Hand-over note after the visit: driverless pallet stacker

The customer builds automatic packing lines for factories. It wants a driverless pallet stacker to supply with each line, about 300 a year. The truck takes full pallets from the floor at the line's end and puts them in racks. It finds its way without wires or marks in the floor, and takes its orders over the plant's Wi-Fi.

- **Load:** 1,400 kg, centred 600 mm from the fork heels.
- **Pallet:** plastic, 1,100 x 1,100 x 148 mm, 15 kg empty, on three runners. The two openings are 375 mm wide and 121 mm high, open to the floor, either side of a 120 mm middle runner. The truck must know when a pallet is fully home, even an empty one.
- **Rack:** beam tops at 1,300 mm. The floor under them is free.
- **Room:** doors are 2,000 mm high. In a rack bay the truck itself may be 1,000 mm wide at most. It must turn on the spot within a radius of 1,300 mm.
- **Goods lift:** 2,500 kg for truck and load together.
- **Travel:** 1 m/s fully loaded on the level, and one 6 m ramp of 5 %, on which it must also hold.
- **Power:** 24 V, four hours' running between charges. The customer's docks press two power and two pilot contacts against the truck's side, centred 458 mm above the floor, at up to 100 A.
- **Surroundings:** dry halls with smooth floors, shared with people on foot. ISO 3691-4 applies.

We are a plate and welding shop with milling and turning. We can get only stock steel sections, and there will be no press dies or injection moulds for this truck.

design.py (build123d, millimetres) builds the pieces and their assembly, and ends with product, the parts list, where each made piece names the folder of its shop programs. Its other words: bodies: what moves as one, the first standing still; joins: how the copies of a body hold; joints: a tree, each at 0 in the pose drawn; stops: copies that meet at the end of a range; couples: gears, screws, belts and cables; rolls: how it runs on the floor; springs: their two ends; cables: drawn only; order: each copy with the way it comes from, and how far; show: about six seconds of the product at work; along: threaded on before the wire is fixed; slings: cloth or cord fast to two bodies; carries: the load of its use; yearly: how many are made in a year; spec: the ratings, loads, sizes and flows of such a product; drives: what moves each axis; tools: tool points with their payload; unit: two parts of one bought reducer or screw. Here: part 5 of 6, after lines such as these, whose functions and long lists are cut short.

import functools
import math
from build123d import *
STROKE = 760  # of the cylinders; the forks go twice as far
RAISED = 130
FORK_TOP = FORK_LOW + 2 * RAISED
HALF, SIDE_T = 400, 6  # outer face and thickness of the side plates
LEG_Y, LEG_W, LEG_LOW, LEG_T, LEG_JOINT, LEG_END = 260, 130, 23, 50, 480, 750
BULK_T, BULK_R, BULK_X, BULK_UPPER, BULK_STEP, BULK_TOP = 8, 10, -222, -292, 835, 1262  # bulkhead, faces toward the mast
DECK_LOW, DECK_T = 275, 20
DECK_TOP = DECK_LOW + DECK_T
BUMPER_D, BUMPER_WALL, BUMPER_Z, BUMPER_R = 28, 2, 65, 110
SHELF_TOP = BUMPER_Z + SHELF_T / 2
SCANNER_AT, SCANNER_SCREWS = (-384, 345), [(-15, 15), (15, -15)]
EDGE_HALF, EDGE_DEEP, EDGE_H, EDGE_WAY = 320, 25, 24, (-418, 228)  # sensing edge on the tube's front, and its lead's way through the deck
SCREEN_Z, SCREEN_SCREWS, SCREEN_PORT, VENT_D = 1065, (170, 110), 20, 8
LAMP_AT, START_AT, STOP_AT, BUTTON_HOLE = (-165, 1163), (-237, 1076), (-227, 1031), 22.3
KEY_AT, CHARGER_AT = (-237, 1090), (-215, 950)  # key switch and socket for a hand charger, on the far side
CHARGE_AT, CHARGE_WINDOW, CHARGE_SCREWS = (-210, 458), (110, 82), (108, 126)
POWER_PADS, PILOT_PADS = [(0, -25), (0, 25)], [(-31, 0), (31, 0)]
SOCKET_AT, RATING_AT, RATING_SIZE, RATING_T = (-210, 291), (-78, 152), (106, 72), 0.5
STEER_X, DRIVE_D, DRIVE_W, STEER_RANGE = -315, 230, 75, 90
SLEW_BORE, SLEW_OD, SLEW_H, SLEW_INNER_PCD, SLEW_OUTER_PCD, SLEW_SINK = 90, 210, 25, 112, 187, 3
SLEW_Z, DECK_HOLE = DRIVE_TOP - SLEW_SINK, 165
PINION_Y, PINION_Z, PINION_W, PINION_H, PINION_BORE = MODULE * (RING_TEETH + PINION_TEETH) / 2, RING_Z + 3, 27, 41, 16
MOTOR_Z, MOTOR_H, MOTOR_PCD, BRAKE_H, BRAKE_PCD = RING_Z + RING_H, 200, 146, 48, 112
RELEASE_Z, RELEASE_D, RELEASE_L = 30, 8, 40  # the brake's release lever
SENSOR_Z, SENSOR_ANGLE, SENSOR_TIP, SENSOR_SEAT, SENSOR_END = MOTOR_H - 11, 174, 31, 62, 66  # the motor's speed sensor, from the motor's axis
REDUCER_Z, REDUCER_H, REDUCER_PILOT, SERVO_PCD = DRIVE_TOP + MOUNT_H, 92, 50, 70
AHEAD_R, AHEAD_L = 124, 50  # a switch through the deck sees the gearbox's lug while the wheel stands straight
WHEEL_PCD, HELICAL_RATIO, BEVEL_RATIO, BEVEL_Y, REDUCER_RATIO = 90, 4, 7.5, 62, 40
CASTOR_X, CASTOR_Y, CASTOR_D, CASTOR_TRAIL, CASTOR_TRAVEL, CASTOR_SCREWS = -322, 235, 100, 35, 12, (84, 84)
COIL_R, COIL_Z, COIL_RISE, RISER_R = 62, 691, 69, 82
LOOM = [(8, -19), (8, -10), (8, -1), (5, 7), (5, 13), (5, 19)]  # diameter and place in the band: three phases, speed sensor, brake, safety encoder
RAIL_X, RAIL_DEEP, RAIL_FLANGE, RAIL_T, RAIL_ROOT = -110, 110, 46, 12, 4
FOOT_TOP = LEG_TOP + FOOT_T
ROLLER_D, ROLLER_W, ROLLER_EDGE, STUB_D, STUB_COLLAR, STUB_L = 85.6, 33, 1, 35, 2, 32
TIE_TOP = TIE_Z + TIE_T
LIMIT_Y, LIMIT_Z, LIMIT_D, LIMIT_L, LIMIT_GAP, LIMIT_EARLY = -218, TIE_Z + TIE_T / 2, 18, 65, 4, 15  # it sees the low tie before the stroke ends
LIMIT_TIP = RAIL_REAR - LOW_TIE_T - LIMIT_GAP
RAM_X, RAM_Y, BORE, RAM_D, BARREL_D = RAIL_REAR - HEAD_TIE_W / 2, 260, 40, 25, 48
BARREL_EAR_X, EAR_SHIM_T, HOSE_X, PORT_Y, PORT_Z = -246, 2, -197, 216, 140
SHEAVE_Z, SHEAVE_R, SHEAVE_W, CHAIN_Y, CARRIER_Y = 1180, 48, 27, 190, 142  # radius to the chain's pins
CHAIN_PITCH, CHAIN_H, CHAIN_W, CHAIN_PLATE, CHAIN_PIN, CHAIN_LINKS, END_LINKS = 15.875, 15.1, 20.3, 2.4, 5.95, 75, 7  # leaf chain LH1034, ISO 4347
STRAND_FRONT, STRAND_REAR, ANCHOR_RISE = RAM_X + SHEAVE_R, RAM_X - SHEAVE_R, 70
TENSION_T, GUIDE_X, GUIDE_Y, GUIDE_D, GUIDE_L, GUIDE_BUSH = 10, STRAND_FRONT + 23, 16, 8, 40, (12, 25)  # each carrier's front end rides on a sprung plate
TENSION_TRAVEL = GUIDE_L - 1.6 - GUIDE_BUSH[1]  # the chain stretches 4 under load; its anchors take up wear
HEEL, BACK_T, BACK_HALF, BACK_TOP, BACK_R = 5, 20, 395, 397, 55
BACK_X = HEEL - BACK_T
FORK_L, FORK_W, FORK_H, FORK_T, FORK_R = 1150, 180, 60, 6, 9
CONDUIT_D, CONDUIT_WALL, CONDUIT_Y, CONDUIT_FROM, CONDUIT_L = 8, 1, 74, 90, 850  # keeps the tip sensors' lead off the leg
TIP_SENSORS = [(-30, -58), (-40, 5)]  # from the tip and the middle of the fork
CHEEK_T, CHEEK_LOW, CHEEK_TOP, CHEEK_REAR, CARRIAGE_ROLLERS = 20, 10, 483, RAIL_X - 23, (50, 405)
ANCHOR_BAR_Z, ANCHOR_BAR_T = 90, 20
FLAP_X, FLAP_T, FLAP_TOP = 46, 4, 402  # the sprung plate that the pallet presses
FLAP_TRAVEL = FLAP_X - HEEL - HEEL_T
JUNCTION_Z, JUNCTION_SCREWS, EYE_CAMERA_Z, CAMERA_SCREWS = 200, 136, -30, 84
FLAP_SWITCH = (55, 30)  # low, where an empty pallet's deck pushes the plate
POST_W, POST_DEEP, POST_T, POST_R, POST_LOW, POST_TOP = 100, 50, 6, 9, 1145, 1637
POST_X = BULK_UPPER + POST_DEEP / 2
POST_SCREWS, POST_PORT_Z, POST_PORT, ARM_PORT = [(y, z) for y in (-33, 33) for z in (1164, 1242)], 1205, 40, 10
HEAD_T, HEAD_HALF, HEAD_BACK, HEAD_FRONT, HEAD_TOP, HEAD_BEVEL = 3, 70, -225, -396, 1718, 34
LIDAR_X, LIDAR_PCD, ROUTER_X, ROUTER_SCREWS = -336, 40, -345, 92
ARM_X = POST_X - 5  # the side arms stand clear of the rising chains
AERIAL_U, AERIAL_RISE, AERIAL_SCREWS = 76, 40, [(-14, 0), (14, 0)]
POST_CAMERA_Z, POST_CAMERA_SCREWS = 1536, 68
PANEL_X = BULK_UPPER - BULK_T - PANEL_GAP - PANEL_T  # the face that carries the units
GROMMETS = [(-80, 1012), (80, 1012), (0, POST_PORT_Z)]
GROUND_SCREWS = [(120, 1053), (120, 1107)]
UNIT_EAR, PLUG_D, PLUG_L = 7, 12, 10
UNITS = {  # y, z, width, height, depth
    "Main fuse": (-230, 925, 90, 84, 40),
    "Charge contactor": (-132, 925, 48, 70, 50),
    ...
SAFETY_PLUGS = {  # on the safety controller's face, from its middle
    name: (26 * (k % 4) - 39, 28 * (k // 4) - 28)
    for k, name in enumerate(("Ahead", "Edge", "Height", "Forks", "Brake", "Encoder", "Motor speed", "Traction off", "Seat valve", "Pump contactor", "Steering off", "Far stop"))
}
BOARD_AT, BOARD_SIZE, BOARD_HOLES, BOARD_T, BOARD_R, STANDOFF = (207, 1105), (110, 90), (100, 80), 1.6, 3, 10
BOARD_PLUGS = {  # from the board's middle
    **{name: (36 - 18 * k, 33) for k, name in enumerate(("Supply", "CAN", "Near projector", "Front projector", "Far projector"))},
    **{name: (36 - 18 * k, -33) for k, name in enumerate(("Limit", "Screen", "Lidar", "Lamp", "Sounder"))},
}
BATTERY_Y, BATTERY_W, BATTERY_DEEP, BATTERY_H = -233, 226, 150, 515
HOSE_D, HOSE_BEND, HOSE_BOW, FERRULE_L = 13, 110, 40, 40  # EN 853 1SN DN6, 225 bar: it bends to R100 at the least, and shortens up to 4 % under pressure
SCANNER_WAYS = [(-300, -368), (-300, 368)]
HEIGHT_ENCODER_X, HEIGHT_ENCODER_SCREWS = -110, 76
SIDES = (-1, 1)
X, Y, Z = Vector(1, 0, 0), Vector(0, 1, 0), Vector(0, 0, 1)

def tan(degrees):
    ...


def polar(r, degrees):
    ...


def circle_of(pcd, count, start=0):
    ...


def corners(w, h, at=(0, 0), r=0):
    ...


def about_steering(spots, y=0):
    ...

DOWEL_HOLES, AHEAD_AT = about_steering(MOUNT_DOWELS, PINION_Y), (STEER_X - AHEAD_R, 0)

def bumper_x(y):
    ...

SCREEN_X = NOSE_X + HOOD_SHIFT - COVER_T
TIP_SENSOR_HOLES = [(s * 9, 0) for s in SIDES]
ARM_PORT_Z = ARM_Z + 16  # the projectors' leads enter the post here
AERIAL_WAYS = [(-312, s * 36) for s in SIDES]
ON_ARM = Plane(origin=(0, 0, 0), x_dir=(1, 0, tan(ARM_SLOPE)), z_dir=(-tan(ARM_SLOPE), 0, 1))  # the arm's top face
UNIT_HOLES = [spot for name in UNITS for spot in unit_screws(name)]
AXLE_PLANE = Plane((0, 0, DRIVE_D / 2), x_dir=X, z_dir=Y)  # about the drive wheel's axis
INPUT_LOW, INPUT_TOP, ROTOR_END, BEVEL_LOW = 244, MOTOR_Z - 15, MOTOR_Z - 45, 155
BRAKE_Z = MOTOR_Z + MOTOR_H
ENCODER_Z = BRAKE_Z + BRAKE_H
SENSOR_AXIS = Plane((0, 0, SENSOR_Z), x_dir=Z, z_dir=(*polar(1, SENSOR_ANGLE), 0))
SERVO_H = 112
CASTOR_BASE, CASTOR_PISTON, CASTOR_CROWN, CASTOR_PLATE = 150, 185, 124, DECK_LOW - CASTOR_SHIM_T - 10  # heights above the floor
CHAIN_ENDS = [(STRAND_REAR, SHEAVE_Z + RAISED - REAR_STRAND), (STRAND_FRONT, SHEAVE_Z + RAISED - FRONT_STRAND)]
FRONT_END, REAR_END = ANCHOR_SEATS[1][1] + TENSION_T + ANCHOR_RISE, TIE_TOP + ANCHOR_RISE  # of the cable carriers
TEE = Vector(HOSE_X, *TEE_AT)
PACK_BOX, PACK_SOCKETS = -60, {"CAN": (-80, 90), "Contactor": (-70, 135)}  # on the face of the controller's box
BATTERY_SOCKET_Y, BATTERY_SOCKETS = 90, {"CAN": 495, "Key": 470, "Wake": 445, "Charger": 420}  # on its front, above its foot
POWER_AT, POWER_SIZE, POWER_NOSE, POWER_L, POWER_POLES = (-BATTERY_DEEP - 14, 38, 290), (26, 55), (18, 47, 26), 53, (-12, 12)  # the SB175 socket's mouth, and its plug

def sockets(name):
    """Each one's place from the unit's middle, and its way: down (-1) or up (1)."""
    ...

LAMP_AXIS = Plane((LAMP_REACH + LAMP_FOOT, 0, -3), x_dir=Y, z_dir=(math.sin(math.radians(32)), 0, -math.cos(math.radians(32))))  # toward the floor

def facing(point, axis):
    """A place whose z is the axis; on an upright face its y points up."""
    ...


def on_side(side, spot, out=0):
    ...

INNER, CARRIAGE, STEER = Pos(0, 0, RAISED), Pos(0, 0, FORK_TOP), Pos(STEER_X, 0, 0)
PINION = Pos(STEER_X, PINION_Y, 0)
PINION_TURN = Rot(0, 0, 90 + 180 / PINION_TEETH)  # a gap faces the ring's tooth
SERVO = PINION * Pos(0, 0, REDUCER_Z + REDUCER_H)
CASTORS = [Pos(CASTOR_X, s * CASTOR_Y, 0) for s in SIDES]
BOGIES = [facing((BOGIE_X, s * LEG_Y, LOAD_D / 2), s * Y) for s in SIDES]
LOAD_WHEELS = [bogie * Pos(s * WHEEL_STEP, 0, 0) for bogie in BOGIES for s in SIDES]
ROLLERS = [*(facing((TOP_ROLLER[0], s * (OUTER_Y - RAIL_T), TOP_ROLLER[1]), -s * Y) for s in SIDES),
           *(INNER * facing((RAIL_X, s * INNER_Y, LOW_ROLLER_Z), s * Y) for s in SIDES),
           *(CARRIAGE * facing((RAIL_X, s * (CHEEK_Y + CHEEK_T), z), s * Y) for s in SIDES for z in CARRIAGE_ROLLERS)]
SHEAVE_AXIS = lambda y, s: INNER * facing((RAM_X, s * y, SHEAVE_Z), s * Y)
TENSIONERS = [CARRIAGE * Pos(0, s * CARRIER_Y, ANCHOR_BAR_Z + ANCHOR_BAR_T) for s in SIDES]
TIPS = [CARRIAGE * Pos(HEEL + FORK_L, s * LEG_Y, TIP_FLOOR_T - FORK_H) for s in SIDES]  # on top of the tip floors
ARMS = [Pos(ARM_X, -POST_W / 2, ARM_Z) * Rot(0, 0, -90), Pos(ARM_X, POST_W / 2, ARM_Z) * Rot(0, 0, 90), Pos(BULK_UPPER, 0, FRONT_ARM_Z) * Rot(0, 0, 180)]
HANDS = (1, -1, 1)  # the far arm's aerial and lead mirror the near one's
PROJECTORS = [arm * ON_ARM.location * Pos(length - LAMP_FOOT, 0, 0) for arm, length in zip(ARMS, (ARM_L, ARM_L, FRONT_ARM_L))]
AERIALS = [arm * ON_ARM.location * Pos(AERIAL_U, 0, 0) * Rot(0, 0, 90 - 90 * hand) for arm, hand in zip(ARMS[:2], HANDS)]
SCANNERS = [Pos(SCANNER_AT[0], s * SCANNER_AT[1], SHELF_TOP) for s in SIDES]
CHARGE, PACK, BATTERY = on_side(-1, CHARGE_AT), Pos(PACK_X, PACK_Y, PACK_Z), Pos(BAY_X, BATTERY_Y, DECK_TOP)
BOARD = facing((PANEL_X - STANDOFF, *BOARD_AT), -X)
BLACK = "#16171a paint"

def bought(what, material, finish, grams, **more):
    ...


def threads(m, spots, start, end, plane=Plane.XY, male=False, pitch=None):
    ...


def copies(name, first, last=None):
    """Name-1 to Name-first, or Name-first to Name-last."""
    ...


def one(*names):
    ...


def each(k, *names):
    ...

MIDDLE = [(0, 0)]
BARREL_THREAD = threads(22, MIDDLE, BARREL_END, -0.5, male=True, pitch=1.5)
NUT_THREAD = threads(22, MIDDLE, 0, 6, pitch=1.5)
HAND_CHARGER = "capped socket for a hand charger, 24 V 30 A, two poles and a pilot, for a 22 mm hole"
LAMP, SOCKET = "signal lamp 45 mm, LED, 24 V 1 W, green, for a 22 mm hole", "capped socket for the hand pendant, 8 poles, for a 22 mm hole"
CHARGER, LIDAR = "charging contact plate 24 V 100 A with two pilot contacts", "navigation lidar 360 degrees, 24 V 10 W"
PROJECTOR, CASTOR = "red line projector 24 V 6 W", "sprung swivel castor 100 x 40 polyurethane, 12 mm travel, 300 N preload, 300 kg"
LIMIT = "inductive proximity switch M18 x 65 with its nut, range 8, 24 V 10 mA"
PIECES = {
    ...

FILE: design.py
    "Pendant socket": bought(SOCKET, "zinc", "zinc steel", 60, threads=BARREL_THREAD), "Socket nut": bought(SOCKET, "PA6", "grey plastic", 4, threads=NUT_THREAD),
    "Charger socket": bought(HAND_CHARGER, "zinc", "zinc steel", 70, threads=BARREL_THREAD), "Charger nut": bought(HAND_CHARGER, "PA6", "grey plastic", 4, threads=NUT_THREAD),
    "Charge block": bought(CHARGER, "PA6", "black plastic", 450, threads=threads(5, corners(*CHARGE_SCREWS), -SIDE_T, -SIDE_T - 12) + threads(4, POWER_PADS + PILOT_PADS, 9, -3)),
    "Power pad": bought(CHARGER, "brass", "#d9cfa3 brass", 55), "Pilot pad": bought(CHARGER, "brass", "#d9cfa3 brass", 19),
    "Corner scanner": bought("safety laser scanner 270 degrees, 24 V 4 W", "PC", "black plastic", 280, threads=threads(4, SCANNER_SCREWS, 0, 9)),
    "Lidar body": bought(LIDAR, "aluminium", "black plastic", 300, threads=threads(4, circle_of(LIDAR_PCD, 3), 0, 7)), "Lidar window": bought(LIDAR, "PC", "#b3121c plastic", 20),
    "Radio": bought("Wi-Fi client 4 W, powered over Ethernet", "aluminium", "aluminium", 130),
    "Aerial": bought("stub aerial 2.4 and 5 GHz, M12 stud", "ABS", "black plastic", 70, threads=threads(12, MIDDLE, -14, 0, male=True)),
    "Projector": bought(PROJECTOR, "aluminium", BLACK, 220, threads=threads(6, MIDDLE, 0, 10.5)), "Projector lens": bought(PROJECTOR, "PC", "#ff2a2a plastic", 4),
    "Obstacle camera": bought("3D obstacle camera 4 W, powered over Ethernet", "aluminium", "black plastic", 90), "Pallet camera": bought("3D pallet camera 4 W, powered over Ethernet", "aluminium", "black plastic", 110),
    "Tip sensor": bought("photoelectric sensor 24 V 20 mA", "ABS", "dark grey plastic", 12, threads=threads(3, TIP_SENSOR_HOLES, 0, 12)),
    "Pallet switch": bought("inductive proximity switch M12, range 8, 24 V 10 mA", "brass", "chrome", 35, threads=threads(12, MIDDLE, 0, 45, male=True, pitch=1)),
    "Limit switch": bought(LIMIT, "brass", "chrome", 55, threads=threads(LIMIT_D, MIDDLE, -LIMIT_L, -1, male=True, pitch=1)),
    "Limit nut": bought(LIMIT, "brass", "chrome", 8, threads=threads(LIMIT_D, MIDDLE, 0, 4, pitch=1)),
    "Height encoder": bought("draw-wire encoder 2 m, two channels, 24 V 1 W", "aluminium", "black plastic", 400),
    "Junction box": bought("sensor junction box 24 V, 8 ways, with an Ethernet coupler", "PA6", "black plastic", 280),
    "Pallet": bought("plastic pallet 1100 x 1100, three runners", "HDPE", "#3f7fdc plastic", 15000, prop=True),
}

NEAR_FAR = ((1, "near", -1), (2, "far", 1))
LAMP_ARMS = one("Side lamp arm", "Far lamp arm", "Front lamp arm")
ROLLER_PARTS = ("Roller stub", "Roller inner", "Roller circlip", "Stub dowel", "Pad shim", "Thrust pad")
ROLLER_BASES = ["frame"] * 2 + ["inner mast"] * 2 + ["carriage"] * 4
roller_mounts = lambda first, last: [c for name in ROLLER_PARTS for c in copies(name, first, last)]

BODIES = {
    "frame": ["Leg-1"],
    "steering": [*one("Slewing inner ring", "Steering ring", "Gearbox case", "Traction stator", "Speed sensor", "Brake body", "Encoder case"), *copies("Ring screw", 12), *copies("Motor screw", 4),
                 *copies("Brake screw", 3), *copies("Encoder screw", 2), *one("Loom bracket", "Loom clamp"), *copies("Loom screw", 2)],
    "drive wheel": [*one("Gearbox output", "Drive rim", "Drive tyre"), *copies("Wheel nut", 5)],
    "traction rotor": one("Traction rotor", "Gearbox input", "Brake disc", "Encoder disc"),
    "bevel shaft": one("Bevel shaft"),
    "brake release": one("Brake lever"),
    "pinion": one("Steering pinion", "Reducer output", "Pinion screw", "Pinion washer", "Pinion end screw"),
    "servo rotor": one("Servo rotor", "Reducer input"),
    "inner mast": [*one("Head tie", "Low tie", "Near ram", "Far ram"), *roller_mounts(3, 4), *copies("Roller screw", 3, 4), *copies("Sheave hanger", 4), *copies("Cable carrier", 2),
                   *(c for name in ("Inner rail", "Rail lip", "Rail washer", "Rail screw", "Carriage stop", "Ram screw", "Sheave pin", "Pulley washer", "Pulley bolt") for c in copies(name, 2))],
    "carriage": [*one("Carriage plate", "Anchor bar", "Top bar", "Wire screw", "Pallet switch", "Pallet camera", "Junction box", "Pallet"), *roller_mounts(5, 8), *copies("Tip screw", 8),
                 *(c for name in ("Roller cheek", "Heel block", "Fork", "Fork conduit", "Tip floor", "Pallet camera screw", "Junction screw") for c in copies(name, 2)),
                 *(c for name in ("Roller washer", "Roller bolt", "Fork rib", "Tip sensor", "Plate bush", "Plate spring", "Guide screw", "Guide washer", "Tension spring") for c in copies(name, 4)), *copies("Bush screw", 16),
                 *(c for name in ("Chain anchor", "Chain end", "Anchor pin", "Split pin", "Lock nut", "Anchor nut", "Jam nut", "Stud pin") for c in copies(name, 3, 4))],
    "pallet plate": ["Pallet plate-1", *(c for name in ("Plate pin", "Plate washer", "Plate screw", "Stop washer", "Stop screw") for c in copies(name, 4))],
    "key": ["Key lock-1"],
    "start button": ["Start button-1"],
    **{f"roller {k}": [f"Roller outer-{k}"] for k in range(1, 9)},
    **{f"load wheel {k}": [*each(k, "Load hub", "Load tread"), *copies("Wheel bearing outer", 2 * k - 1, 2 * k)] for k in range(1, 5)},
}
JOINTS = []


def joint(name, kind, base, place, span=None, axis=None, **more):
    """A joint that moves the body of its own name, along the place's z unless an axis is given."""
    axis = axis or Plane(place).z_dir
    JOINTS.append({"name": name, "type": kind, "on": base, "moves": more.pop("moves", name), "at": list(place.position), "axis": list(axis), **({"range": span} if span else {}), **more})


joint("steering", "hinge", "frame", STEER * Pos(0, 0, SLEW_Z + SLEW_H / 2), [-STEER_RANGE, STEER_RANGE])
joint("drive wheel", "hinge", "steering", STEER * AXLE_PLANE.location)
joint("bevel shaft", "hinge", "steering", STEER * Pos(0, BEVEL_Y, INPUT_LOW))
joint("traction rotor", "hinge", "steering", STEER * Pos(0, 0, MOTOR_Z))
joint("brake release", "hinge", "steering", STEER * facing((0, -64, BRAKE_Z + RELEASE_Z), -Y), [0, 90], holds_by=one("Brake body", "Brake lever"))
joint("pinion", "hinge", "frame", PINION * Pos(0, 0, REDUCER_Z))
joint("servo rotor", "hinge", "frame", SERVO)
joint("inner mast", "slide", "frame", Pos(RAM_X, RAM_Y, TIE_TOP), [-RAISED, STROKE - RAISED])
joint("carriage", "slide", "inner mast", CARRIAGE * Pos(RAIL_X, 0, sum(CARRIAGE_ROLLERS) / 2), [-RAISED, STROKE - RAISED])
joint("pallet plate", "slide", "carriage", CARRIAGE * Pos(FLAP_X, 0, FLAP_TOP / 2), [0, FLAP_TRAVEL], -X)
joint("start button", "slide", "frame", on_side(-1, START_AT), [0, 3], Y, holds_by=one("Start body", "Start button"))
joint("key", "hinge", "frame", on_side(1, KEY_AT), [0, 90], holds_by=one("Key body", "Key lock"))
for k, (place, base) in enumerate(zip(ROLLERS, ROLLER_BASES), 1):
    joint(f"roller {k}", "hinge", base, place * Pos(0, 0, STUB_COLLAR + ROLLER_W / 2))
for k, side, s in NEAR_FAR:
    BODIES |= {
        f"{side} sheave": each(k, "Chain sheave", "Sheave bush"), f"{side} pulley": each(k, "Carrier pulley"), f"{side} stop button": each(k, "Stop head"),
        f"{side} bogie": [*(c for name in ("Rocker", "Load axle", "Wheel spacer") for c in copies(name, 2 * k - 1, 2 * k)),
                          *(c for name in ("Wheel bearing inner", "Wheel shim", "Axle pin") for c in copies(name, 4 * k - 3, 4 * k))],
        f"{side} castor plunger": each(k, "Castor plunger"), f"{side} castor swivel": each(k, "Castor fork"), f"{side} castor wheel": each(k, "Castor wheel"),
        f"{side} tensioner": [f"Tension plate-{k}", f"Carrier bracket-{k + 2}", *copies("Guide bush", 2 * k - 1, 2 * k), *copies("Bracket screw", 2 * k + 3, 2 * k + 4)],
    }
    joint(f"{side} sheave", "hinge", "inner mast", SHEAVE_AXIS(CHAIN_Y, s), axis=Y)
    joint(f"{side} pulley", "hinge", "inner mast", SHEAVE_AXIS(CARRIER_Y, s), axis=Y)
    joint(f"{side} tensioner", "slide", "carriage", TENSIONERS[k - 1] * Pos(GUIDE_X, 0, GUIDE_BUSH[1] / 2), [0, TENSION_TRAVEL])
    joint(f"{side} stop button", "slide", "frame", on_side(s, STOP_AT), [0, 5], -s * Y, holds_by=each(k, "Stop body", "Stop head"))
    joint(f"{side} bogie", "hinge", "frame", BOGIES[k - 1], [-5, 5], Y, holds_by="load")  # the floor, not a stop, bounds its rocking over a sill
    for n in (2 * k - 1, 2 * k):
        joint(f"load wheel {n}", "hinge", f"{side} bogie", LOAD_WHEELS[n - 1], axis=Y)
    joint(f"{side} castor plunger", "slide", "frame", CASTORS[k - 1] * Pos(0, 0, CASTOR_BASE), [0, CASTOR_TRAVEL])
    joint(f"{side} castor swivel", "hinge", f"{side} castor plunger", CASTORS[k - 1] * Pos(0, 0, CASTOR_CROWN))
    joint(f"{side} castor wheel", "hinge", f"{side} castor swivel", CASTORS[k - 1] * Pos(-CASTOR_TRAIL, 0, CASTOR_D / 2), axis=Y)


def joined(how, first, *others):
    return [[first, other, how] for other in others]


# Steel seams are MAG fillet welds; those at the heel blocks, wheel heads, rail lips, sheave hangers, mast tie and its gussets are bevelled and welded through.
# Before a weldment is coated, its seams and the edges beside them (columns, roller cheeks, rail ends) are dressed by flap disc.
# The rails' S690QL is warmed before welding, and welded in small passes with low-hydrogen wire.
# The head's cheeks and the post's sleeves are TIG welded and ground flush; the conduits are tacked.
JOINS = [
    *joined("weld", "Cross bar-1", *copies("Leg", 2)),
    *joined("weld", "Bulkhead-1", *copies("Leg", 2), *copies("Column wall", 2), "Deck-1"),
    *joined("weld", "Deck-1", *one("Near side plate", "Far side plate", "Skirt")),
    *joined("weld", "Skirt-1", *one("Near side plate", "Far side plate")),
    *joined("weld", "Bumper shelf-1", *one("Bumper tube", "Apron"), *copies("Bumper post", 4)),
    *joined("press", "Bumper tube-1", *copies("Tube plug", 2)),
    *joined("glue", "Near side plate-1", "Rating plate-1"),
    *joined("glue", "Bumper tube-1", "Safety edge-1"),
    *joined("press", "Drive plate-1", *copies("Mount dowel", 2), *copies("Drive pin", 2)),
    *joined("press", "Deck-1", *copies("Drive pin", 2)),
    *joined("press", "Battery-1", "Battery plug-1"),
    *([f"Chain anchor-{k}", f"Stud pin-{k}", "press"] for k in range(1, 5)),
    *joined("weld", "Head tie-1", *copies("Sheave hanger", 4)),
    *joined("weld", "Carriage plate-1", *copies("Roller cheek", 2), *copies("Heel block", 2), "Anchor bar-1"),
    *joined("weld", "Drive guard-1", "Guard lid-1"),
    *joined("weld", "Post-1", "Head tray-1", *copies("Post sleeve", 4)),
    *([arm, f"Arm root-{k}", "weld"] for k, arm in enumerate(LAMP_ARMS, 1)),
    *joined("press", "Head tray-1", *copies("Head nut", 4)),
    *joined("press", "Head shell-1", *copies("Roof nut", 4)),
    *joined("weld", "Head shell-1", *copies("Head cheek", 2)),
    *joined("rests", "Pallet-1", *copies("Fork", 2)),
    *(join for k in range(1, 9) for join in joined("press", f"Roller stub-{k}", *each(k, "Roller inner", "Thrust pad"))),
    *([base, f"Stub dowel-{k}", "press"] for k, base in enumerate([*one("Near outer rail", "Far outer rail"), *copies("Inner rail", 2), *sorted(2 * copies("Roller cheek", 2))], 1)),
]
for k, side, s in NEAR_FAR:
    column, pair = each(k, "Lower column face", "Upper column face", "Mast seat", "Lifting block"), (2 * k - 1, 2 * k)
    JOINS += [
        *joined("weld", f"Leg-{k}", f"Wheel head-{k}", f"Column wall-{k}"),
        *joined("weld", f"Column wall-{k}", *column),
        *joined("weld", f"{side.title()} side plate-1", *column),
        *joined("weld", f"{side.title()} outer rail-1", "Mast foot-1", "Mast tie-1", *each(k, "Mast lug", "Tie gusset", "Rail stiffener")),
        *joined("weld", "Mast tie-1", *each(k, "Tie gusset", "Rail stiffener")),
        *joined("weld", f"Inner rail-{k}", f"Rail lip-{k}", f"Carriage stop-{k}", "Head tie-1", "Low tie-1"),
        *joined("weld", f"Roller cheek-{k}", "Anchor bar-1", "Top bar-1"),
        *joined("weld", f"Fork-{k}", *copies("Fork rib", *pair), *each(k, "Fork conduit", "Tip floor")),
        *joined("weld", f"Heel block-{k}", f"Fork-{k}", *copies("Fork rib", *pair)),
        *joined("press", f"Sheave pin-{k}", f"Sheave hanger-{k + 2}"),
        *joined("press", f"Tension plate-{k}", *copies("Guide bush", *pair)),
        *joined("press", f"Sheave bush-{k}", f"Chain sheave-{k}"),
        *joined("snap", f"Cable carrier-{k}", f"Carrier bracket-{k}", f"Carrier bracket-{k + 2}"),
    ]
    for n in pair:
        JOINS += [
            *(join for pin, rocker in zip(copies("Axle pin", 2 * n - 1, 2 * n), copies("Rocker", *pair)[::s]) for join in joined("press", pin, f"Load axle-{n}", rocker)),
            *joined("press", f"Load hub-{n}", *copies("Wheel bearing outer", 2 * n - 1, 2 * n)),
        ]


def cable(d, colour, *route):
    """The route's corners, rounded to over three diameters; an Axis is passed in its direction; a body's name stands before the places that it carries."""
    body, spots = "frame", []
    for item in route:
        if isinstance(item, str):
            body = item
        else:
            spots.append((body, item.position, item.direction) if isinstance(item, Axis) else (body, Vector(item), None))
    ways = [(b[1] - a[1]).normalized() for a, b in zip(spots, spots[1:])]
    through = [(*spots[0][:2], ways[0])]
    for (body, at, given), before, after in zip(spots[1:], ways, ways[1:]):
        lead = 3.1 * d * tan(before.get_angle(after) / 2) if given is None else 0
        through += [(body, at - before * lead, before), (body, at + after * lead, after)] if lead > 0.5 else [(body, at, after if given is None else given)]
    through.append((*spots[-1][:2], ways[-1]))
    return {"d": d, "finish": colour if "steel" in colour else f"{colour} rubber", "through": [[body, [round(c, 2) for c in at], [round(c, 3) for c in way]] for body, at, way in through]}


def laid(start, end, *moves):
    """A run between two places. A move is the next corner, or an axis and the place on it where the run turns, or an axis along which it comes level with the end."""
    spots, end = [Vector(start)], Vector(end)
    for move in moves:
        axis, to = (move, move.dot(end)) if isinstance(move, Vector) else move[:2]
        spots.append(spots[-1] + axis * (to - axis.dot(spots[-1])) if isinstance(axis, Vector) else Vector(move))
    return [*spots, end]


def plug(name, lead):
    """The tip of a unit's socket for that lead."""
    y, z, _, height, depth = UNITS[name]
    offset, way = sockets(name)[lead]
    return Vector(PANEL_X - depth / 2, y + offset, z + way * (height / 2 + PLUG_L))


def seen_from(place, *points):
    return [(place * Pos(*p)).position for p in points]


def safety_plug(lead):
    (y, z, _, _, depth), (across_face, up_face) = UNITS["Safety controller"], SAFETY_PLUGS[lead]
    return Vector(PANEL_X - depth - PLUG_L, y + across_face, z + up_face)


def board_plug(lead):
    return (BOARD * Pos(*BOARD_PLUGS[lead], BOARD_T)).position


def battery_socket(lead):
    return (BATTERY * Pos(-BATTERY_DEEP - PLUG_L, BATTERY_SOCKET_Y, BATTERY_SOCKETS[lead])).position


def pack_socket(lead):
    return (PACK * Pos(PACK_BOX - PLUG_L, *PACK_SOCKETS[lead])).position


def motor_lead(k, colour, start, end, *moves):
    """The loom's k-th lead: up through the motor's clamp, one and a half turns round the steering axis, and through the bulkhead's clamp."""
    d, y = LOOM[k]
    low, clamp = COIL_Z + y - LOOM[0][1], STEER_X + COIL_R
    level = [Axis((*about_steering([polar(COIL_R, a)])[0], low), (*polar(1, a + 90), 0)) for a in (240, 300, 360)]
    rising = [Axis((*about_steering([polar(COIL_R, a)])[0], low + polar(COIL_RISE, a / 4)[1]), (*polar(4 * COIL_R, a + 90), polar(COIL_RISE, a / 4)[0])) for a in (180, 240, 300)]
    riser = [(STEER_X - RISER_R, y, z) for z in (start[1], low)]
    return cable(d, colour, "steering", *([] if start[0] == RISER_R else [(STEER_X - math.sqrt(start[0] ** 2 - y**2), y, start[1])]), *riser, *level,
                 "frame", *rising, Axis((clamp, -8, low + COIL_RISE), Y), *laid((clamp, 10, low + COIL_RISE), end, *moves))


def to_grommet(start, k, dy, dz, *moves):
    """Through the panel and the bulkhead's k-th grommet."""
    y, z = GROMMETS[k]
    return laid(start, (BULK_UPPER, y + dy, z + dz), *moves)


def up_the_post(start, y, dz, x, top, *moves):
    return [*to_grommet(start, 2, y, dz, *moves)[:-1], (x, y, POST_PORT_Z + dz), (x, y, top)]


def over_wheel(y):
    """The corners round a sheave or pulley, from its rear to its front."""
    return ["inner mast", *((RAM_X + u, y, SHEAVE_Z + RAISED + v) for u, v in (polar(SHEAVE_R / math.cos(math.pi / 12), 165 - 30 * k) for k in range(6))), "carriage"]


def lift_chain(y):
    rear, front = ((x, y, z + END_LINKS * CHAIN_PITCH + CHAIN_H / 2) for x, z in CHAIN_ENDS)
    return cable(CHAIN_H - 0.2, "blackened steel", rear, *over_wheel(y), front)


def to_carriage(start, s, *moves):
    """Through the grommet and the cable carrier, and with slack for its tensioner to the junction box."""
    y, low, box, k = s * (CARRIER_Y - 1), FRONT_END - 45, FORK_TOP + JUNCTION_Z - 40, max(s, 0)
    loop = [(-264, GROMMETS[k][0] + s * 5, GROMMETS[k][1]), (STRAND_REAR + 4, s * 100, TIE_TOP + 3), (STRAND_REAR, y, TIE_TOP + 36)]
    return [*to_grommet(start, k, s * 5, 0, *moves), *loop, *over_wheel(y), (STRAND_FRONT, y, low), (STRAND_FRONT, s * 100, low), (-90, s * 70, low - 22), (-33, s * 45, low), (-33, s * 45, box)]


def projector_lead(k, name, y, *moves):
    arm, lamp, hand, start = ARMS[k] * ON_ARM.location, PROJECTORS[k] * LAMP_AXIS.location, HANDS[k], board_plug(name)
    if k < 2:
        way = [*up_the_post(start, y, 4, ARM_X, ARM_PORT_Z, *moves), (ARM_X, math.copysign(66, y), ARM_PORT_Z), *seen_from(arm, (45, 10 * hand, 9), (125, 10 * hand, 9), (140, 10 * hand, 22))]
    else:
        way = [*up_the_post(start, y, 7, ARM_X, ARM_PORT_Z, *moves), (BULK_UPPER - 20, 0, ARM_PORT_Z), *seen_from(arm, (70, 24, 8), (113, 24, 8), (119, 24, 38))]
    return cable(3, "black", *way, *seen_from(lamp, (0, 0, -52), (0, 0, -37)))


def scanner_lead(k, name, *moves):
    (x, y), down = SCANNER_WAYS[k], (-294, SIDES[k] * 382)
    return cable(5, "yellow", *laid(plug("Safety controller", name), (*down, 800), *moves), (*down, 370), (x, y, 320), (x, y, SHELF_TOP + 28), *seen_from(SCANNERS[k], (58, 0, 28), (38, 0, 28)))


def aerial_lead(k, s):
    x, y = AERIAL_WAYS[k]
    return cable(2.5, "black", (x - 18, y, POST_TOP + 27), (x - 18, y, POST_TOP + 42), (x, y, POST_TOP + 42), (x, y, POST_TOP - 10), (x + 22, s * 64, POST_TOP - 8),
                 (POST_X + 2, s * 85, POST_TOP - 9), *seen_from(AERIALS[k], (0, 0, 14), (0, 0, AERIAL_RISE - 14)))


def fork_leads(k, s):
    y, tube, z, x = s * (LEG_Y - 68.5), s * (LEG_Y - CONDUIT_Y), FORK_TOP - FORK_T - CONDUIT_D / 2, HEEL + CONDUIT_FROM
    first, second = seen_from(TIPS[k], *((u - 15, v, 6) for u, v in TIP_SENSORS))
    return [cable(4, "black", "carriage", (-38, s * 25, FORK_TOP + JUNCTION_Z - 40), (-38, s * 25, z), (-38, y, z), (x - 50, y, z), (x - 10, tube, z), (x + CONDUIT_L + 15, tube, z), first - X * 30, first),
            cable(3, "black", "carriage", first + Y * 6, first + Y * 6 - X * 30, second - X * 20, second)]


def far_hose():
    """Its ports lie in line, so it bows toward the middle for slack."""
    start = TEE.Z - 14
    top, free = start - FERRULE_L, start - PORT_Z - 2 * FERRULE_L
    lean = 2 * math.degrees(math.atan(2 * HOSE_BOW / free))
    bow = [Axis((HOSE_X, PORT_Y - out * HOSE_BOW, top - k * free / 4), (0, *polar(1, turn * lean - 90))) for k, (out, turn) in enumerate(((0, 0), (0.5, -1), (1, 0), (0.5, 1), (0, 0)))]
    return cable(HOSE_D, "black", (HOSE_X, PORT_Y, start), *bow, (HOSE_X, PORT_Y, PORT_Z))


def near_hose():
    """Across the bulkhead through both clamps, and down in a quarter circle."""
    bend = [Axis(Vector(HOSE_X, HOSE_BEND - PORT_Y, TEE.Z - HOSE_BEND) + (0, *polar(HOSE_BEND, a)), (0, *polar(1, a + 90))) for a in (90, 120, 150, 180)]
    return cable(HOSE_D, "black", TEE - Y * 14, *bend, (HOSE_X, -PORT_Y, PORT_Z))


# Supply, all from the 24 V 150 Ah battery, which the key switch turns on; 50 mm2 from its plug to the fuse block, where every branch is fused at its source:
#   250 A, 35 mm2: main contactor, and behind it the traction controller (240 A peak) and the power pack (180 A); the truck only creeps while it lifts
#   40 A, 2 x 6 mm2: steering drive (20 A, 60 A for a second), and 4 x 2.5 mm2 from it to its servo
#   125 A, 25 mm2: charge contactor, side pads (100 A)
#   2 A: the traction controller's key input, which precharges both controllers before the main contactor closes
#   10 A, 2 x 1.5 mm2: safety converter, 99 of its 150 W: safety controller 8, scanners 8, encoders and switches 6, brake 30, seat valve 21, both contactors 26
#   10 A, 2 x 1.5 mm2: converter, 71 of its 150 W: computer 20, by its Ethernet ports radio and cameras 12; IO board 2, by its fused outlets lidar 10, screen 5, projectors 18, lamp and sounder 4
# Charging needs nothing from the truck: the dock feeds the pilot pads, which close the charge contactor and wake the battery; a hand charger has its own socket
#   a dead truck is pushed with the brake's lever latched, which is reached with the front cover off
# Drivers:
#   traction motor (three phases) and its speed sensor: traction controller; steering servo and its encoder: steering drive
#   pump speed and proportional lowering valve: the power pack's controller, so the forks ramp, creep, and sink at one speed under any load
#   status lamp, projectors, sounder: outputs of the IO board; limit switch: its input
#   lidar, radio, both cameras, screen, battery management, both drives, power pack, IO board, safety controller: computer, by Ethernet or CAN
# Safety controller:
#   inputs: both stop buttons, start button (reset only), pendant socket, both corner scanners, safety edge, fork-tip sensors, pallet switch, height encoder, ahead switch,
#     the mirror contacts of the main and the pump contactor, and the seat valve's poppet switch
#   speed and direction: both tracks of the safety encoder, checked against each other (a broken core shows at standstill too) and against the motor's own sensor
#   outputs: safe torque off of both drives; on both poles, the main contactor, the pump contactor in line with it, the seat valve and the brake
#   it stops the truck above 0.3 m/s when the forks lead, are over 300 up, or the wheel is not straight; the ahead switch also proves the steering gear
# Leads are tied to the panel and the frame every 200 mm; their ties and lugs are left out
PLUS, MINUS = seen_from(BATTERY * Pos(POWER_AT), *((0, y, POWER_L) for y in POWER_POLES))
PUMP_PLUS, PUMP_MINUS, SEAT_VALVE = seen_from(PACK, (-8, -77, 170), (-40, 0, 214), (-100, -32, -25))
PAD_BACK, CONTACTS_X, CONTACTS_Y = SIDE_T + 12 - HALF, STOP_AT[0] - 10, 365
TERMINALS, SENSOR_GLAND, BRAKE_GLAND, ENCODER_GLAND = (RISER_R, MOTOR_Z + MOTOR_H - 22), (SENSOR_END, MOTOR_Z + SENSOR_Z), (64, BRAKE_Z + 30), (29, ENCODER_Z + 21)  # radius and height
CABLES = [
    cable(12, "red", *laid(PLUS, plug("Main fuse", "Battery plus"), (Z, 812), (-341, -248, 846))),
    cable(12, "black", *laid(MINUS, plug("Main fuse", "Battery minus"), (Z, 811), (-341, -230, 846))),
    cable(10, "red", *laid(plug("Main fuse", "Drives"), plug("Main contactor", "Fuse"), (Z, 1012), (Y, -105), (-346, -67, 993))),
    cable(10, "red", *laid(plug("Main contactor", "Traction"), plug("Traction controller", "Plus"), (Z, 867), (-360, -40, 817), (Y, -3), (-347, 13, 839))),
    cable(10, "black", *laid(plug("Traction controller", "Minus"), plug("Main fuse", "Traction minus"), (Z, 819), (-341, -194, 829))),
    cable(10, "red", *laid(plug("Main contactor", "Pump"), PUMP_PLUS, (Z, 851), (-313, 168, 765))),
    cable(10, "black", *laid(PUMP_MINUS, plug("Main fuse", "Pump minus"), (Z, 819), (-321, 43, 819), (-341, -212, 818))),
    motor_lead(0, "orange", TERMINALS, plug("Traction controller", "U"), (Y, 29), (-347, 61, 795)),
    motor_lead(1, "orange", TERMINALS, plug("Traction controller", "V"), (Y, 37), (-347, 85, 798)),
    motor_lead(2, "orange", TERMINALS, plug("Traction controller", "W"), (Y, 36), (-347, 109, 817)),
    motor_lead(3, "black", SENSOR_GLAND, plug("Traction controller", "Sensor"), (Y, 83), X, Y),
    motor_lead(4, "yellow", BRAKE_GLAND, safety_plug("Brake"), (Y, 33), (X, -393), (Z, 1093), (-401, -234, 1105)),
    motor_lead(5, "yellow", ENCODER_GLAND, safety_plug("Encoder"), (Y, 27), (X, -399), (Z, 917), Y, Z),
    cable(9, "grey", *laid(plug("Main fuse", "Steering"), plug("Steering drive", "Supply"), (Z, 1009), (-379, -154, 1008), (-379, 173, 829), (-339, 249, 828))),
    cable(10, "orange", *laid(plug("Steering drive", "Motor"), SERVO.position + Vector(-10, -6, SERVO_H), (Z, 835), (-365, 150, 820), (STEER_X - 10, PINION_Y - 6, 700))),
    cable(6, "green", *laid(plug("Steering drive", "Encoder"), SERVO.position + Vector(-10, 6, SERVO_H), (Z, 830), (-300, PINION_Y + 6, 815), (STEER_X - 10, PINION_Y + 6, 660))),
    cable(8, "red", (-190, PAD_BACK, 483), (-190, -356, 483), *laid((-190, -356, 600), plug("Charge contactor", "Pad"), (Z, 611), (-306, -353, 837), (Y, -293), (-346, -132, 854))),
    cable(8, "red", *laid(plug("Charge contactor", "Fuse"), plug("Main fuse", "Charge"), (Z, 998), (-349, -170, 1007), (-341, -195, 999))),
    cable(8, "black", (-222, PAD_BACK, 433), (-222, -356, 433), *laid((-222, -356, 600), plug("Main fuse", "Charge minus"), (Z, 606), (-304, -353, 817), (-341, -266, 852))),
    cable(4, "black", (-245, PAD_BACK, 458), (-245, -366, 458), *laid((-245, -366, 600), plug("Charge contactor", "Pilot"), (Z, 986), (X, -325), (Y, -123), (-346, -116, 986))),
    cable(4, "black", *laid(plug("Charge contactor", "Wake"), battery_socket("Wake"), (Z, 986), (X, -411), (-411, -143, 740))),
    cable(8, "grey", *laid((CHARGER_AT[0], HALF - 22, CHARGER_AT[1]), battery_socket("Charger"), (Y, 352), (-335, 336, 881), (-428, -20, 715), Y)),
    cable(4, "yellow", *laid((KEY_AT[0] - 10, CONTACTS_Y, KEY_AT[1]), battery_socket("Key"), (X, -342), (Y, 200), (X, -407), Z, Y)),
    cable(4, "red", *laid(plug("Main fuse", "Key input"), plug("Traction controller", "Key input"), (Z, 997), (-359, -230, 1001), (-347, 13, 1001))),
    cable(6, "grey", *laid(plug("Main fuse", "Safety rail"), plug("Safety converter", "Inlet"), (Z, 1161), (-345, -227, 1161))),
    cable(6, "grey", *laid(plug("Main fuse", "Service rail"), plug("Converter", "Inlet"), (Z, 984), (-360, -250, 1051), (Y, 233), (-345, 235, 1193))),
    cable(5, "grey", *laid(plug("Safety converter", "Outlet"), plug("Safety controller", "Supply"), (Z, 1173), (Y, -136), (Z, 1205), Y)),
    cable(5, "grey", *laid(plug("Converter", "Computer"), plug("Computer", "Supply"), (Z, 1178), (Y, 156), (-346, 67, 1195), Y)),
    cable(5, "grey", *laid(plug("Converter", "Board"), board_plug("Supply"), (Z, 1193), (-353, 205, 1138), Y)),
    cable(4, "yellow", *laid(plug("Safety controller", "Near stop"), (CONTACTS_X, -CONTACTS_Y, STOP_AT[1]), Z, (-348, -365, 1031))),
    cable(4, "yellow", *laid(safety_plug("Far stop"), (CONTACTS_X, CONTACTS_Y, STOP_AT[1]), (X, -395), (-395, -147, 1116), (-355, 365, 1031))),
    cable(4, "yellow", *laid(plug("Safety controller", "Start"), (START_AT[0] - 10, -CONTACTS_Y, START_AT[1]), (Z, 1034), (-313, -365, 1034), Z)),
    scanner_lead(0, "Near scanner", (Z, 1023), (-350, -382, 1023), X),
    scanner_lead(1, "Far scanner", (Z, 1021), (-340, -137, 1021), Y, X),
    cable(5, "yellow", *laid(plug("Safety controller", "Pendant"), (-168, -346, 600), (Z, 1173), (-325, -226, 1184), Y, X),
          (-168, -346, 335), (SOCKET_AT[0], -358, SOCKET_AT[1]), (SOCKET_AT[0], 22 - HALF, SOCKET_AT[1])),

    cable(4, "yellow", *laid(safety_plug("Ahead"), (*AHEAD_AT, DECK_LOW - 1 + AHEAD_L), (X, -398), (Z, 904), Y, (-439, 0, 496))),
    cable(4, "yellow", *laid(safety_plug("Edge"), (*EDGE_WAY, DECK_TOP), (X, -397), (-418, -95, 1077), (Z, 514), Y),
          (*EDGE_WAY, BUMPER_Z + 24), (bumper_x(EDGE_WAY[1]) - 8, EDGE_WAY[1], BUMPER_Z + 24), (bumper_x(EDGE_WAY[1]) - 22, EDGE_WAY[1], BUMPER_Z + EDGE_H / 2)),
    cable(4, "yellow", *laid(safety_plug("Motor speed"), plug("Traction controller", "Motor speed"), (X, -395), Y, (Z, 1015), X)),
    cable(4, "yellow", *laid(safety_plug("Traction off"), plug("Traction controller", "Torque off"), (X, -395), (Z, 1077), (-347, 103, 1031))),
    cable(4, "yellow", *laid(safety_plug("Steering off"), plug("Steering drive", "Torque off"), (X, -395), Y, (Z, 1000), X)),
    cable(4, "yellow", *laid(plug("Safety controller", "Main contactor"), plug("Main contactor", "Coil"), (Z, 1026), (Y, -120), (-346, -43, 992))),
    cable(4, "yellow", *laid(safety_plug("Pump contactor"), pack_socket("Contactor"), (X, -400), Y, Z)),
    cable(4, "yellow", *laid(safety_plug("Seat valve"), SEAT_VALVE, (X, -399), (-421, -92, 1133), Z, Y)),
    cable(5, "black", *to_grommet(safety_plug("Height"), 0, 0, -5, (X, -399), (Y, -115), (X, -326), Z, Y),
          (-208, -80, 1007), (-208, -100, 900), (-211, -168, 600), (-208, -168, 100), (-165, -135, 100), (-165, 0, 100), (HEIGHT_ENCODER_X - 30, 0, 100)),
    cable(5, "black", *to_carriage(safety_plug("Forks"), 1, (X, -399), Z, Y)),
    cable(5, "green", *to_carriage(plug("Computer", "Pallet camera"), -1, Z, Y)),
    cable(4, "green", *laid(plug("Safety controller", "Computer"), plug("Computer", "Safety"), (Z, 1033), (-346, -79, 1033))),
    cable(4, "violet", *laid(plug("Computer", "Drives"), plug("Traction controller", "CAN in"), (Z, 1027), (-347, 43, 1027))),
    cable(4, "violet", *laid(plug("Traction controller", "CAN out"), plug("Steering drive", "CAN in"), (Z, 1001), (-339, 201, 1001))),
    cable(4, "violet", *laid(plug("Steering drive", "CAN out"), pack_socket("CAN"), (Z, 996), (X, -391), Z, Y)),
    cable(4, "violet", *laid(plug("Computer", "Battery"), battery_socket("CAN"), (Z, 1006), (X, -406), Y, Z)),
    cable(4, "violet", *laid(plug("Computer", "Board"), board_plug("CAN"), (Z, 1191), (-352, 63, 1191), Y, Z)),
    cable(3, "green", (PANEL_X - 5, GROUND_SCREWS[0][0], 1080), (-346, GROUND_SCREWS[0][0], 1080), (-346, UNITS["Computer"][0] + UNITS["Computer"][2] / 2, 1080)),
    cable(5, "green", *laid(plug("Computer", "Screen"), (SCREEN_X, -4, SCREEN_Z), (Z, 1029), (X, -383), Y, Z)),
    cable(4, "grey", *laid(board_plug("Screen"), (SCREEN_X, 4, SCREEN_Z), (X, -406), (-406, 4, 1065))),
    cable(4, "green", *up_the_post(plug("Computer", "Lidar"), -6, -4, POST_X + 8, 1690, Z, (-336, -6, 1201)), (LIDAR_X, -3, 1690), (LIDAR_X, -3, HEAD_TOP)),
    cable(4, "grey", *up_the_post(board_plug("Lidar"), 0, 0, POST_X + 2, 1690, (X, -356), (Z, 1182), (Y, 5), (-295, 0, 1205)), (LIDAR_X, 3, 1690), (LIDAR_X, 3, HEAD_TOP)),
    cable(4, "green", *up_the_post(plug("Computer", "Radio"), 0, -7, POST_X + 8, POST_TOP + 17, Z, (-339, 0, 1198)), (ROUTER_X + 25, -6, POST_TOP + 17)),
    cable(4, "green", *up_the_post(plug("Computer", "Obstacle camera"), 6, -4, POST_X + 8, POST_CAMERA_Z, (Z, 1197), (-342, 6, 1201)), (BULK_UPPER, 2, POST_CAMERA_Z)),
    projector_lead(0, "Near projector", -6, (X, -346), (-339, -6, 1209)),
    projector_lead(1, "Far projector", 8, (X, -346), (-334, 8, 1209)),
    projector_lead(2, "Front projector", -1, (X, -346), (-339, -1, 1212)),
    *(aerial_lead(k, s) for k, s in enumerate(SIDES)),
    cable(3, "black", *laid(board_plug("Sounder"), plug("Sounder", "Board"), (X, -346), (Z, 1099), (-335, 78, 1099))),
    cable(4, "black", *laid(board_plug("Lamp"), (LAMP_AT[0], 24 - HALF, LAMP_AT[1]), (X, -361), (Z, 1169), (Y, -351), (-165, -351, 1163))),
    cable(4, "black", *to_grommet(board_plug("Limit"), 0, 5, 4, (X, -351), (Z, 1043), Y, Z),
          (-264, -75, 1016), (-264, -100, 1040), (-284, -140, 1040), (-284, LIMIT_Y, 1040), (-284, LIMIT_Y, LIMIT_Z), (LIMIT_TIP - LIMIT_L, LIMIT_Y, LIMIT_Z)),
    cable(4, "black", "carriage", *seen_from(CARRIAGE, (-38, 0, JUNCTION_Z - 40), (-38, 0, EYE_CAMERA_Z), (HEEL, 0, EYE_CAMERA_Z))),
    cable(4, "black", "carriage", *seen_from(CARRIAGE, (BACK_X - 22, *FLAP_SWITCH), (-52, *FLAP_SWITCH), (-46, 12, 80), (-46, 12, JUNCTION_Z - 40))),
    *(lead for k, s in enumerate(SIDES) for lead in fork_leads(k, s)),
    *(lift_chain(s * CHAIN_Y) for s in SIDES),
    cable(0.8, "steel", (HEIGHT_ENCODER_X, 0, FOOT_TOP + 60), "carriage", (HEIGHT_ENCODER_X, 0, FORK_TOP + ANCHOR_BAR_Z - 5)),  # the height encoder's draw wire, its eye under the wire screw
    far_hose(),  # hydraulic hoses, without their swivel nuts
    near_hose(),
]


def put(pieces, way=None, travel=60, **more):
    pieces = [pieces] if isinstance(pieces, str) else pieces
    return {"put": pieces, **({"from": [round(c, 4) for c in way], "travel": travel} if way else {}), **more}


def led(pieces, *moves):
    """Brought in by several straight moves, given from its place outward."""
    return put(pieces, path=[list(move) for move in moves])


def in_turn(pieces, way, travel=60):
    return [put(piece, way, travel) for piece in pieces]


def group(name, *steps):
    return {"group": name, "steps": list(steps)}


def outward(*names, count=1, sign=1, travel=60):
    """The near and the far copies of each name, each from its own side."""
    return [put(copies(name, (k - 1) * count + 1, k * count), sign * s * Y, travel) for name in names for k, _, s in NEAR_FAR]


def along(place):
    return Plane(place).z_dir


def load_wheel_steps(n, way):
    """Each bearing is pressed in by its outer ring."""
    bearing = lambda k: each(k, "Wheel bearing inner", "Wheel bearing outer")
    return group(f"load wheel {n}", put(each(n, "Load hub", "Load tread")), put(bearing(2 * n - 1), way, 20), put(f"Wheel spacer-{n}", -way), put(bearing(2 * n), -way, 20))


def bogie_steps(k, side, s):
    wheels, way = (2 * k - 1, 2 * k), s * Y
    stack = [step for n in wheels for step in in_turn([f"Load axle-{n}", f"Wheel shim-{2 * n}", f"@load wheel {n}", f"Wheel shim-{2 * n - 1}"], way, 95)]
    return [*(load_wheel_steps(n, way) for n in wheels),
            group(f"{side} bogie", put(f"Rocker-{wheels[0]}"), *stack, put(f"Rocker-{wheels[1]}", way, 20), put(copies("Axle pin", 4 * k - 3, 4 * k), Z)),
            put(f"@{side} bogie", -Z, 90), put(copies("Rocker shim", *wheels), Z), put(f"Rocker pin-{k}", s * Y, 200), put(copies("Pin screw", *wheels), Z)]


def roller_steps(k):
    way = along(ROLLERS[k - 1])
    return group(f"roller {k}", put(f"Roller stub-{k}"), put(each(k, "Roller inner", "Roller outer"), way, 30), put(f"Roller circlip-{k}", way, 15),
                 put(f"Pad shim-{k}", way, 15), put(f"Thrust pad-{k}", way, 15))


def plate_guide_steps(k):
    return group(f"plate guide {k}", put(f"Plate bush-{k}"), put(f"Plate pin-{k}", X), put(f"Stop washer-{k}", -X), put(f"Stop screw-{k}", -X))


def arm_steps(k, copy):
    up, out = along(PROJECTORS[k - 1]), Plane(ARMS[k - 1]).x_dir
    bracket = [put(f"Aerial bracket-{k}", up, 30), put(copies("Aerial bracket screw", 2 * k - 1, 2 * k), -up), led(copies("Aerial bracket nut", 2 * k - 1, 2 * k), up * 10, X * 50)]
    aerial = [*bracket, put(f"Aerial-{k}", up, 30), led(f"Aerial nut-{k}", -up * 14, X * 50)] if k <= len(AERIALS) else []
    return group(f"lamp arm {k}", put(f"Arm root-{k}"), put(copy, out, 20), *aerial, put(each(k, "Projector", "Projector lens"), up), put(f"Projector screw-{k}", -up))


def panel_device(k, s, parts, nut_name, contacts=None):
    inside = [led(f"{nut_name}-{k}", -s * Y * 25, -X * 200)] + ([led(f"{contacts}-{k}", -s * Y * 5, -X * 200)] if contacts else [])
    return [put(each(k, *parts), s * Y), *inside]


CHASSIS_STEPS = [
    put("Cross bar-1"), *outward("Leg"), put(copies("Wheel head", 2), X), put("Bulkhead-1", Z), *outward("Column wall"), put("Deck-1", -X, 120),
    *outward("Lower column face", "Mast seat", "Upper column face", "Lifting block", travel=90),
    put("Near side plate-1", -Y), put("Far side plate-1", Y), put("Skirt-1", -X, 200), put("Rating plate-1", -Y), put(copies("Lifting eye", 2), Z), put(copies("Column screw", 2), X),
    *(step for k, side, s in NEAR_FAR for step in bogie_steps(k, side, s)),
    *(step for k, _, s in NEAR_FAR for step in panel_device(k, s, ["Stop body", "Stop head"], "Stop nut", "Stop contacts")),
    *panel_device(1, -1, ["Status lamp"], "Lamp nut"), *panel_device(1, -1, ["Start body", "Start button"], "Start nut", "Start contacts"),
    *panel_device(1, 1, ["Key body", "Key lock"], "Key nut", "Key contacts"), *panel_device(1, 1, ["Charger socket"], "Charger nut"),
    put("Pendant socket-1", -Y), led("Socket nut-1", Y * 25, Z * 250, -X * 300),
    led(["Charge block-1", *copies("Power pad", 2), *copies("Pilot pad", 2)], Y * 22, -X * 400), put(copies("Charge screw", 4), -Y), put(copies("Pad screw", 4), -Y),
]
DRIVE_STEPS = [
    group("drive plate", put("Drive plate-1"), put(copies("Mount dowel", 2), Z), put(one("Slewing outer ring", "Slewing inner ring"), Z), put(copies("Slewing screw", 12), Z)),
    put(copies("Drive shim", 5), Z), led("@drive plate", Z * 8, -X * 300), put(copies("Drive pin", 2), Z), put(copies("Drive screw", 5), Z), led("Steering ring-1", Z * 8, -X * 300),
    group("wheel gear", put(one("Gearbox case", "Gearbox input", "Bevel shaft", "Gearbox output")), put(one("Drive rim", "Drive tyre"), -Y, 90), put(copies("Wheel nut", 5), -Y)),
    put(copies("Steering stop", 2), -Z), put("@wheel gear", -Z, 340), put(copies("Ring screw", 12), Z, 90),
    group("traction motor", put(one("Traction stator", "Traction rotor")), put("Speed sensor-1", SENSOR_AXIS.z_dir), put(one("Brake body", "Brake disc", "Brake lever"), Z, 80),
          put("Loom bracket-1", Z), put(copies("Brake screw", 3), Z, 80),
          put(one("Encoder case", "Encoder disc"), Z), put(copies("Encoder screw", 2), Z), put("Loom clamp-1", -X), put(copies("Loom screw", 2), -X)),
    led("@traction motor", Z * 55, -X * 300), led(copies("Motor screw", 4), Z * 330, -X * 300),
    group("steering gear", put("Steering mount-1"), put(one("Reducer case", "Reducer output", "Reducer input"), Z, 80), put(copies("Reducer screw", 4), Z, 120),
          put("Steering pinion-1", -Z, 90), put("Pinion washer-1", -Z), put("Pinion end screw-1", -Z), put("Pinion screw-1", Plane(PINION_TURN).x_dir, 40),
          put(one("Servo stator", "Servo rotor"), Z), put(copies("Servo screw", 4), Z, 130)),
    led("@steering gear", Z * 60, -X * 300), led(copies("Mount screw", 4), Z * 330, -X * 300), put("Ahead switch-1", Z),
    put(copies("Castor shim", 2), -Z, 280),
    *(put(each(k, "Castor housing", "Castor plunger", "Castor spring", "Castor fork", "Castor wheel"), -Z, 280) for k, _, _ in NEAR_FAR), put(copies("Castor screw", 8), -Z),
    group("bumper", put("Bumper shelf-1"), put("Bumper tube-1", -X, 320), put(copies("Bumper post", 4), Z), put("Apron-1", Z), put(copies("Tube plug", 2), X, 30), put("Safety edge-1", -X),
          put(copies("Corner scanner", 2), Z), put(copies("Scanner screw", 4), -Z)),
    put("@bumper", -Z, 300), put(copies("Bumper screw", 4), Z),
]
ELECTRICS_STEPS = [
    led("Power pack-1", Z * 4, -X * 320), put(copies("Pump screw", 4), -X), put("Loom clamp-2", -X), put(copies("Loom screw", 3, 4), -X),
    put(copies("Wall grommet", 3), X, 30), put(copies("Deck grommet", 3), Z, 30), put(copies("Hose clamp", 2), X), put(copies("Clamp screw", 2), X),
    group("guard", put("Drive guard-1"), put("Guard lid-1", Z)), put("@guard", X), put(copies("Guard screw", 4), X),
    put("Ground bar-1", -X), put(copies("Ground screw", 2), X),
    group("panel", put("Panel-1"), put(one(*UNITS), -X), put(copies("Unit screw", len(UNIT_HOLES)), -X), put(copies("Board standoff", 4), -X), put("IO board-1", -X), put(copies("Board screw", 4), -X)),
    put(copies("Panel washer", 6), X), put(copies("Panel screw", 6), X), put(copies("Panel spacer", 6), -X), put("@panel", -X, 120), put(copies("Panel nut", 6), -X),
    *(arm_steps(k, copy) for k, copy in enumerate(LAMP_ARMS, 1)),
    group("head", put("Head shell-1"), put(copies("Roof nut", 4), -X, 20), *outward("Head cheek"), put(one("Lidar body", "Lidar window"), Z), put(copies("Lidar screw", 3), -Z, 90),
          put("Lidar roof-1", X, 180), put(copies("Roof washer", 4), X), put(copies("Roof screw", 4), X)),
    group("tray", put("Head tray-1"), *outward("Head nut", count=2, sign=-1, travel=20)),
    group("post", put("Post-1"), put(copies("Post sleeve", 4), X), put("@tray", Z), put(copies("Tray grommet", 2), Z),
          put("Radio-1", Z), put(copies("Radio screw", 2), Z), put("@head", Z), put(copies("Head shim", 4), -Z, 30), *outward("Head screw", count=2),
          put("Obstacle camera-1", -X), put(copies("Obstacle camera screw", 2), -X),
          *(step for k, arm in enumerate(ARMS, 1)
            for step in (put(f"Post grommet-{k}", Plane(arm).x_dir), put(f"@lamp arm {k}", Plane(arm).x_dir, 120), put(copies("Arm screw", 2 * k - 1, 2 * k), Plane(arm).x_dir, 20)))),
    put("@post", X, 250), put(copies("Post screw", 4), X, 70),
]
MAST_STEPS = [
    *(roller_steps(k) for k in range(1, 9)),
    *(group(f"{side} tensioner", put(f"Tension plate-{k}"), put(copies("Guide bush", 2 * k - 1, 2 * k), Z)) for k, side, _ in NEAR_FAR),
    group("outer mast", put("Mast foot-1"), put(one("Near outer rail", "Far outer rail"), Z), put("Mast tie-1", -X), *outward("Tie gusset", "Mast lug", "Rail stiffener"), put(copies("Cylinder shim", 2), Z),
          *(put(one(f"{side} cylinder", f"{side} ram"), Z, 1250) for side in ("Near", "Far")), put(copies("Cylinder screw", 2), Z),
          put(one("Limit switch", "Limit nut"), X), put("Height encoder-1", Z), put(copies("Height encoder screw", 2), Z)),
    led("@outer mast", Z * 20, X * 1100), put(copies("Foot washer", 4), Z), put(copies("Foot screw", 4), Z),
    put(copies("Mast shim", 2), X, 140), put(copies("Mast washer", 4), Z), put(copies("Mast bolt", 4), Z),
    group("rear anchors", put(copies("Chain anchor", 2)), put(copies("Lock nut", 2), -Z, 120)), put("@rear anchors", Z, 130),
    *(led(copies(name, 2), -Z * 75, X * 400) for name in ("Anchor nut", "Jam nut")), *(led(f"Stud pin-{k}", -s * Y * 30, X * 400) for k, _, s in NEAR_FAR),
    *(group(f"{side} fork", put(f"Fork-{k}"), put(f"Fork conduit-{k}", -Z), put(copies("Fork rib", 2 * k - 1, 2 * k), -Z), put(f"Tip floor-{k}", -Z), put(f"Heel block-{k}", -X)) for k, side, _ in NEAR_FAR),
    group("front anchors", put(copies("Chain anchor", 3, 4)), put(copies("Lock nut", 3, 4), -Z, 120)),
    *(plate_guide_steps(k) for k in range(1, 5)),
    group("carriage", put("Carriage plate-1"), put(copies("Roller cheek", 2), -X), put("Anchor bar-1", -X, 160), put("Top bar-1", Z, 80), put("@near fork", X), put("@far fork", X),
          *(step for k in range(5, 9) for step in (*in_turn([f"Stub dowel-{k}", f"@roller {k}"], along(ROLLERS[k - 1])), *in_turn(each(k - 4, "Roller washer", "Roller bolt"), -along(ROLLERS[k - 1])))),
          put(copies("Tip sensor", 4), X, 80), put(copies("Tip screw", 8), -Z, 20), put("Wire screw-1", -Z),
          put("Pallet switch-1", -X), put("Junction box-1", -X), put(copies("Junction screw", 2), -X), put("Pallet camera-1", X), put(copies("Pallet camera screw", 2), X),
          *(put(f"@plate guide {k}", X) for k in range(1, 5)), put(copies("Bush screw", 16), X), put(copies("Plate spring", 4), X),
          put("Pallet plate-1", X), put(copies("Plate washer", 4), X), put(copies("Plate screw", 4), X),
          put("@near tensioner", Z), put("@far tensioner", Z), put(copies("Tension spring", 4), Z), put(copies("Guide washer", 4), Z), put(copies("Guide screw", 4), Z),
          put("@front anchors", Z, 130), put(copies("Anchor nut", 3, 4), -Z, 90), put(copies("Jam nut", 3, 4), -Z, 90),
          *(put(f"Stud pin-{k + 2}", s * Y) for k, _, s in NEAR_FAR)),
    *(group(f"{side} sheave", put(f"Chain sheave-{k}"), put(f"Sheave bush-{k}", s * Y, 30)) for k, side, s in NEAR_FAR),
    *(group(f"{side} inner rail", put(f"Inner rail-{k}"), put(f"Rail lip-{k}", s * Y)) for k, side, s in NEAR_FAR),
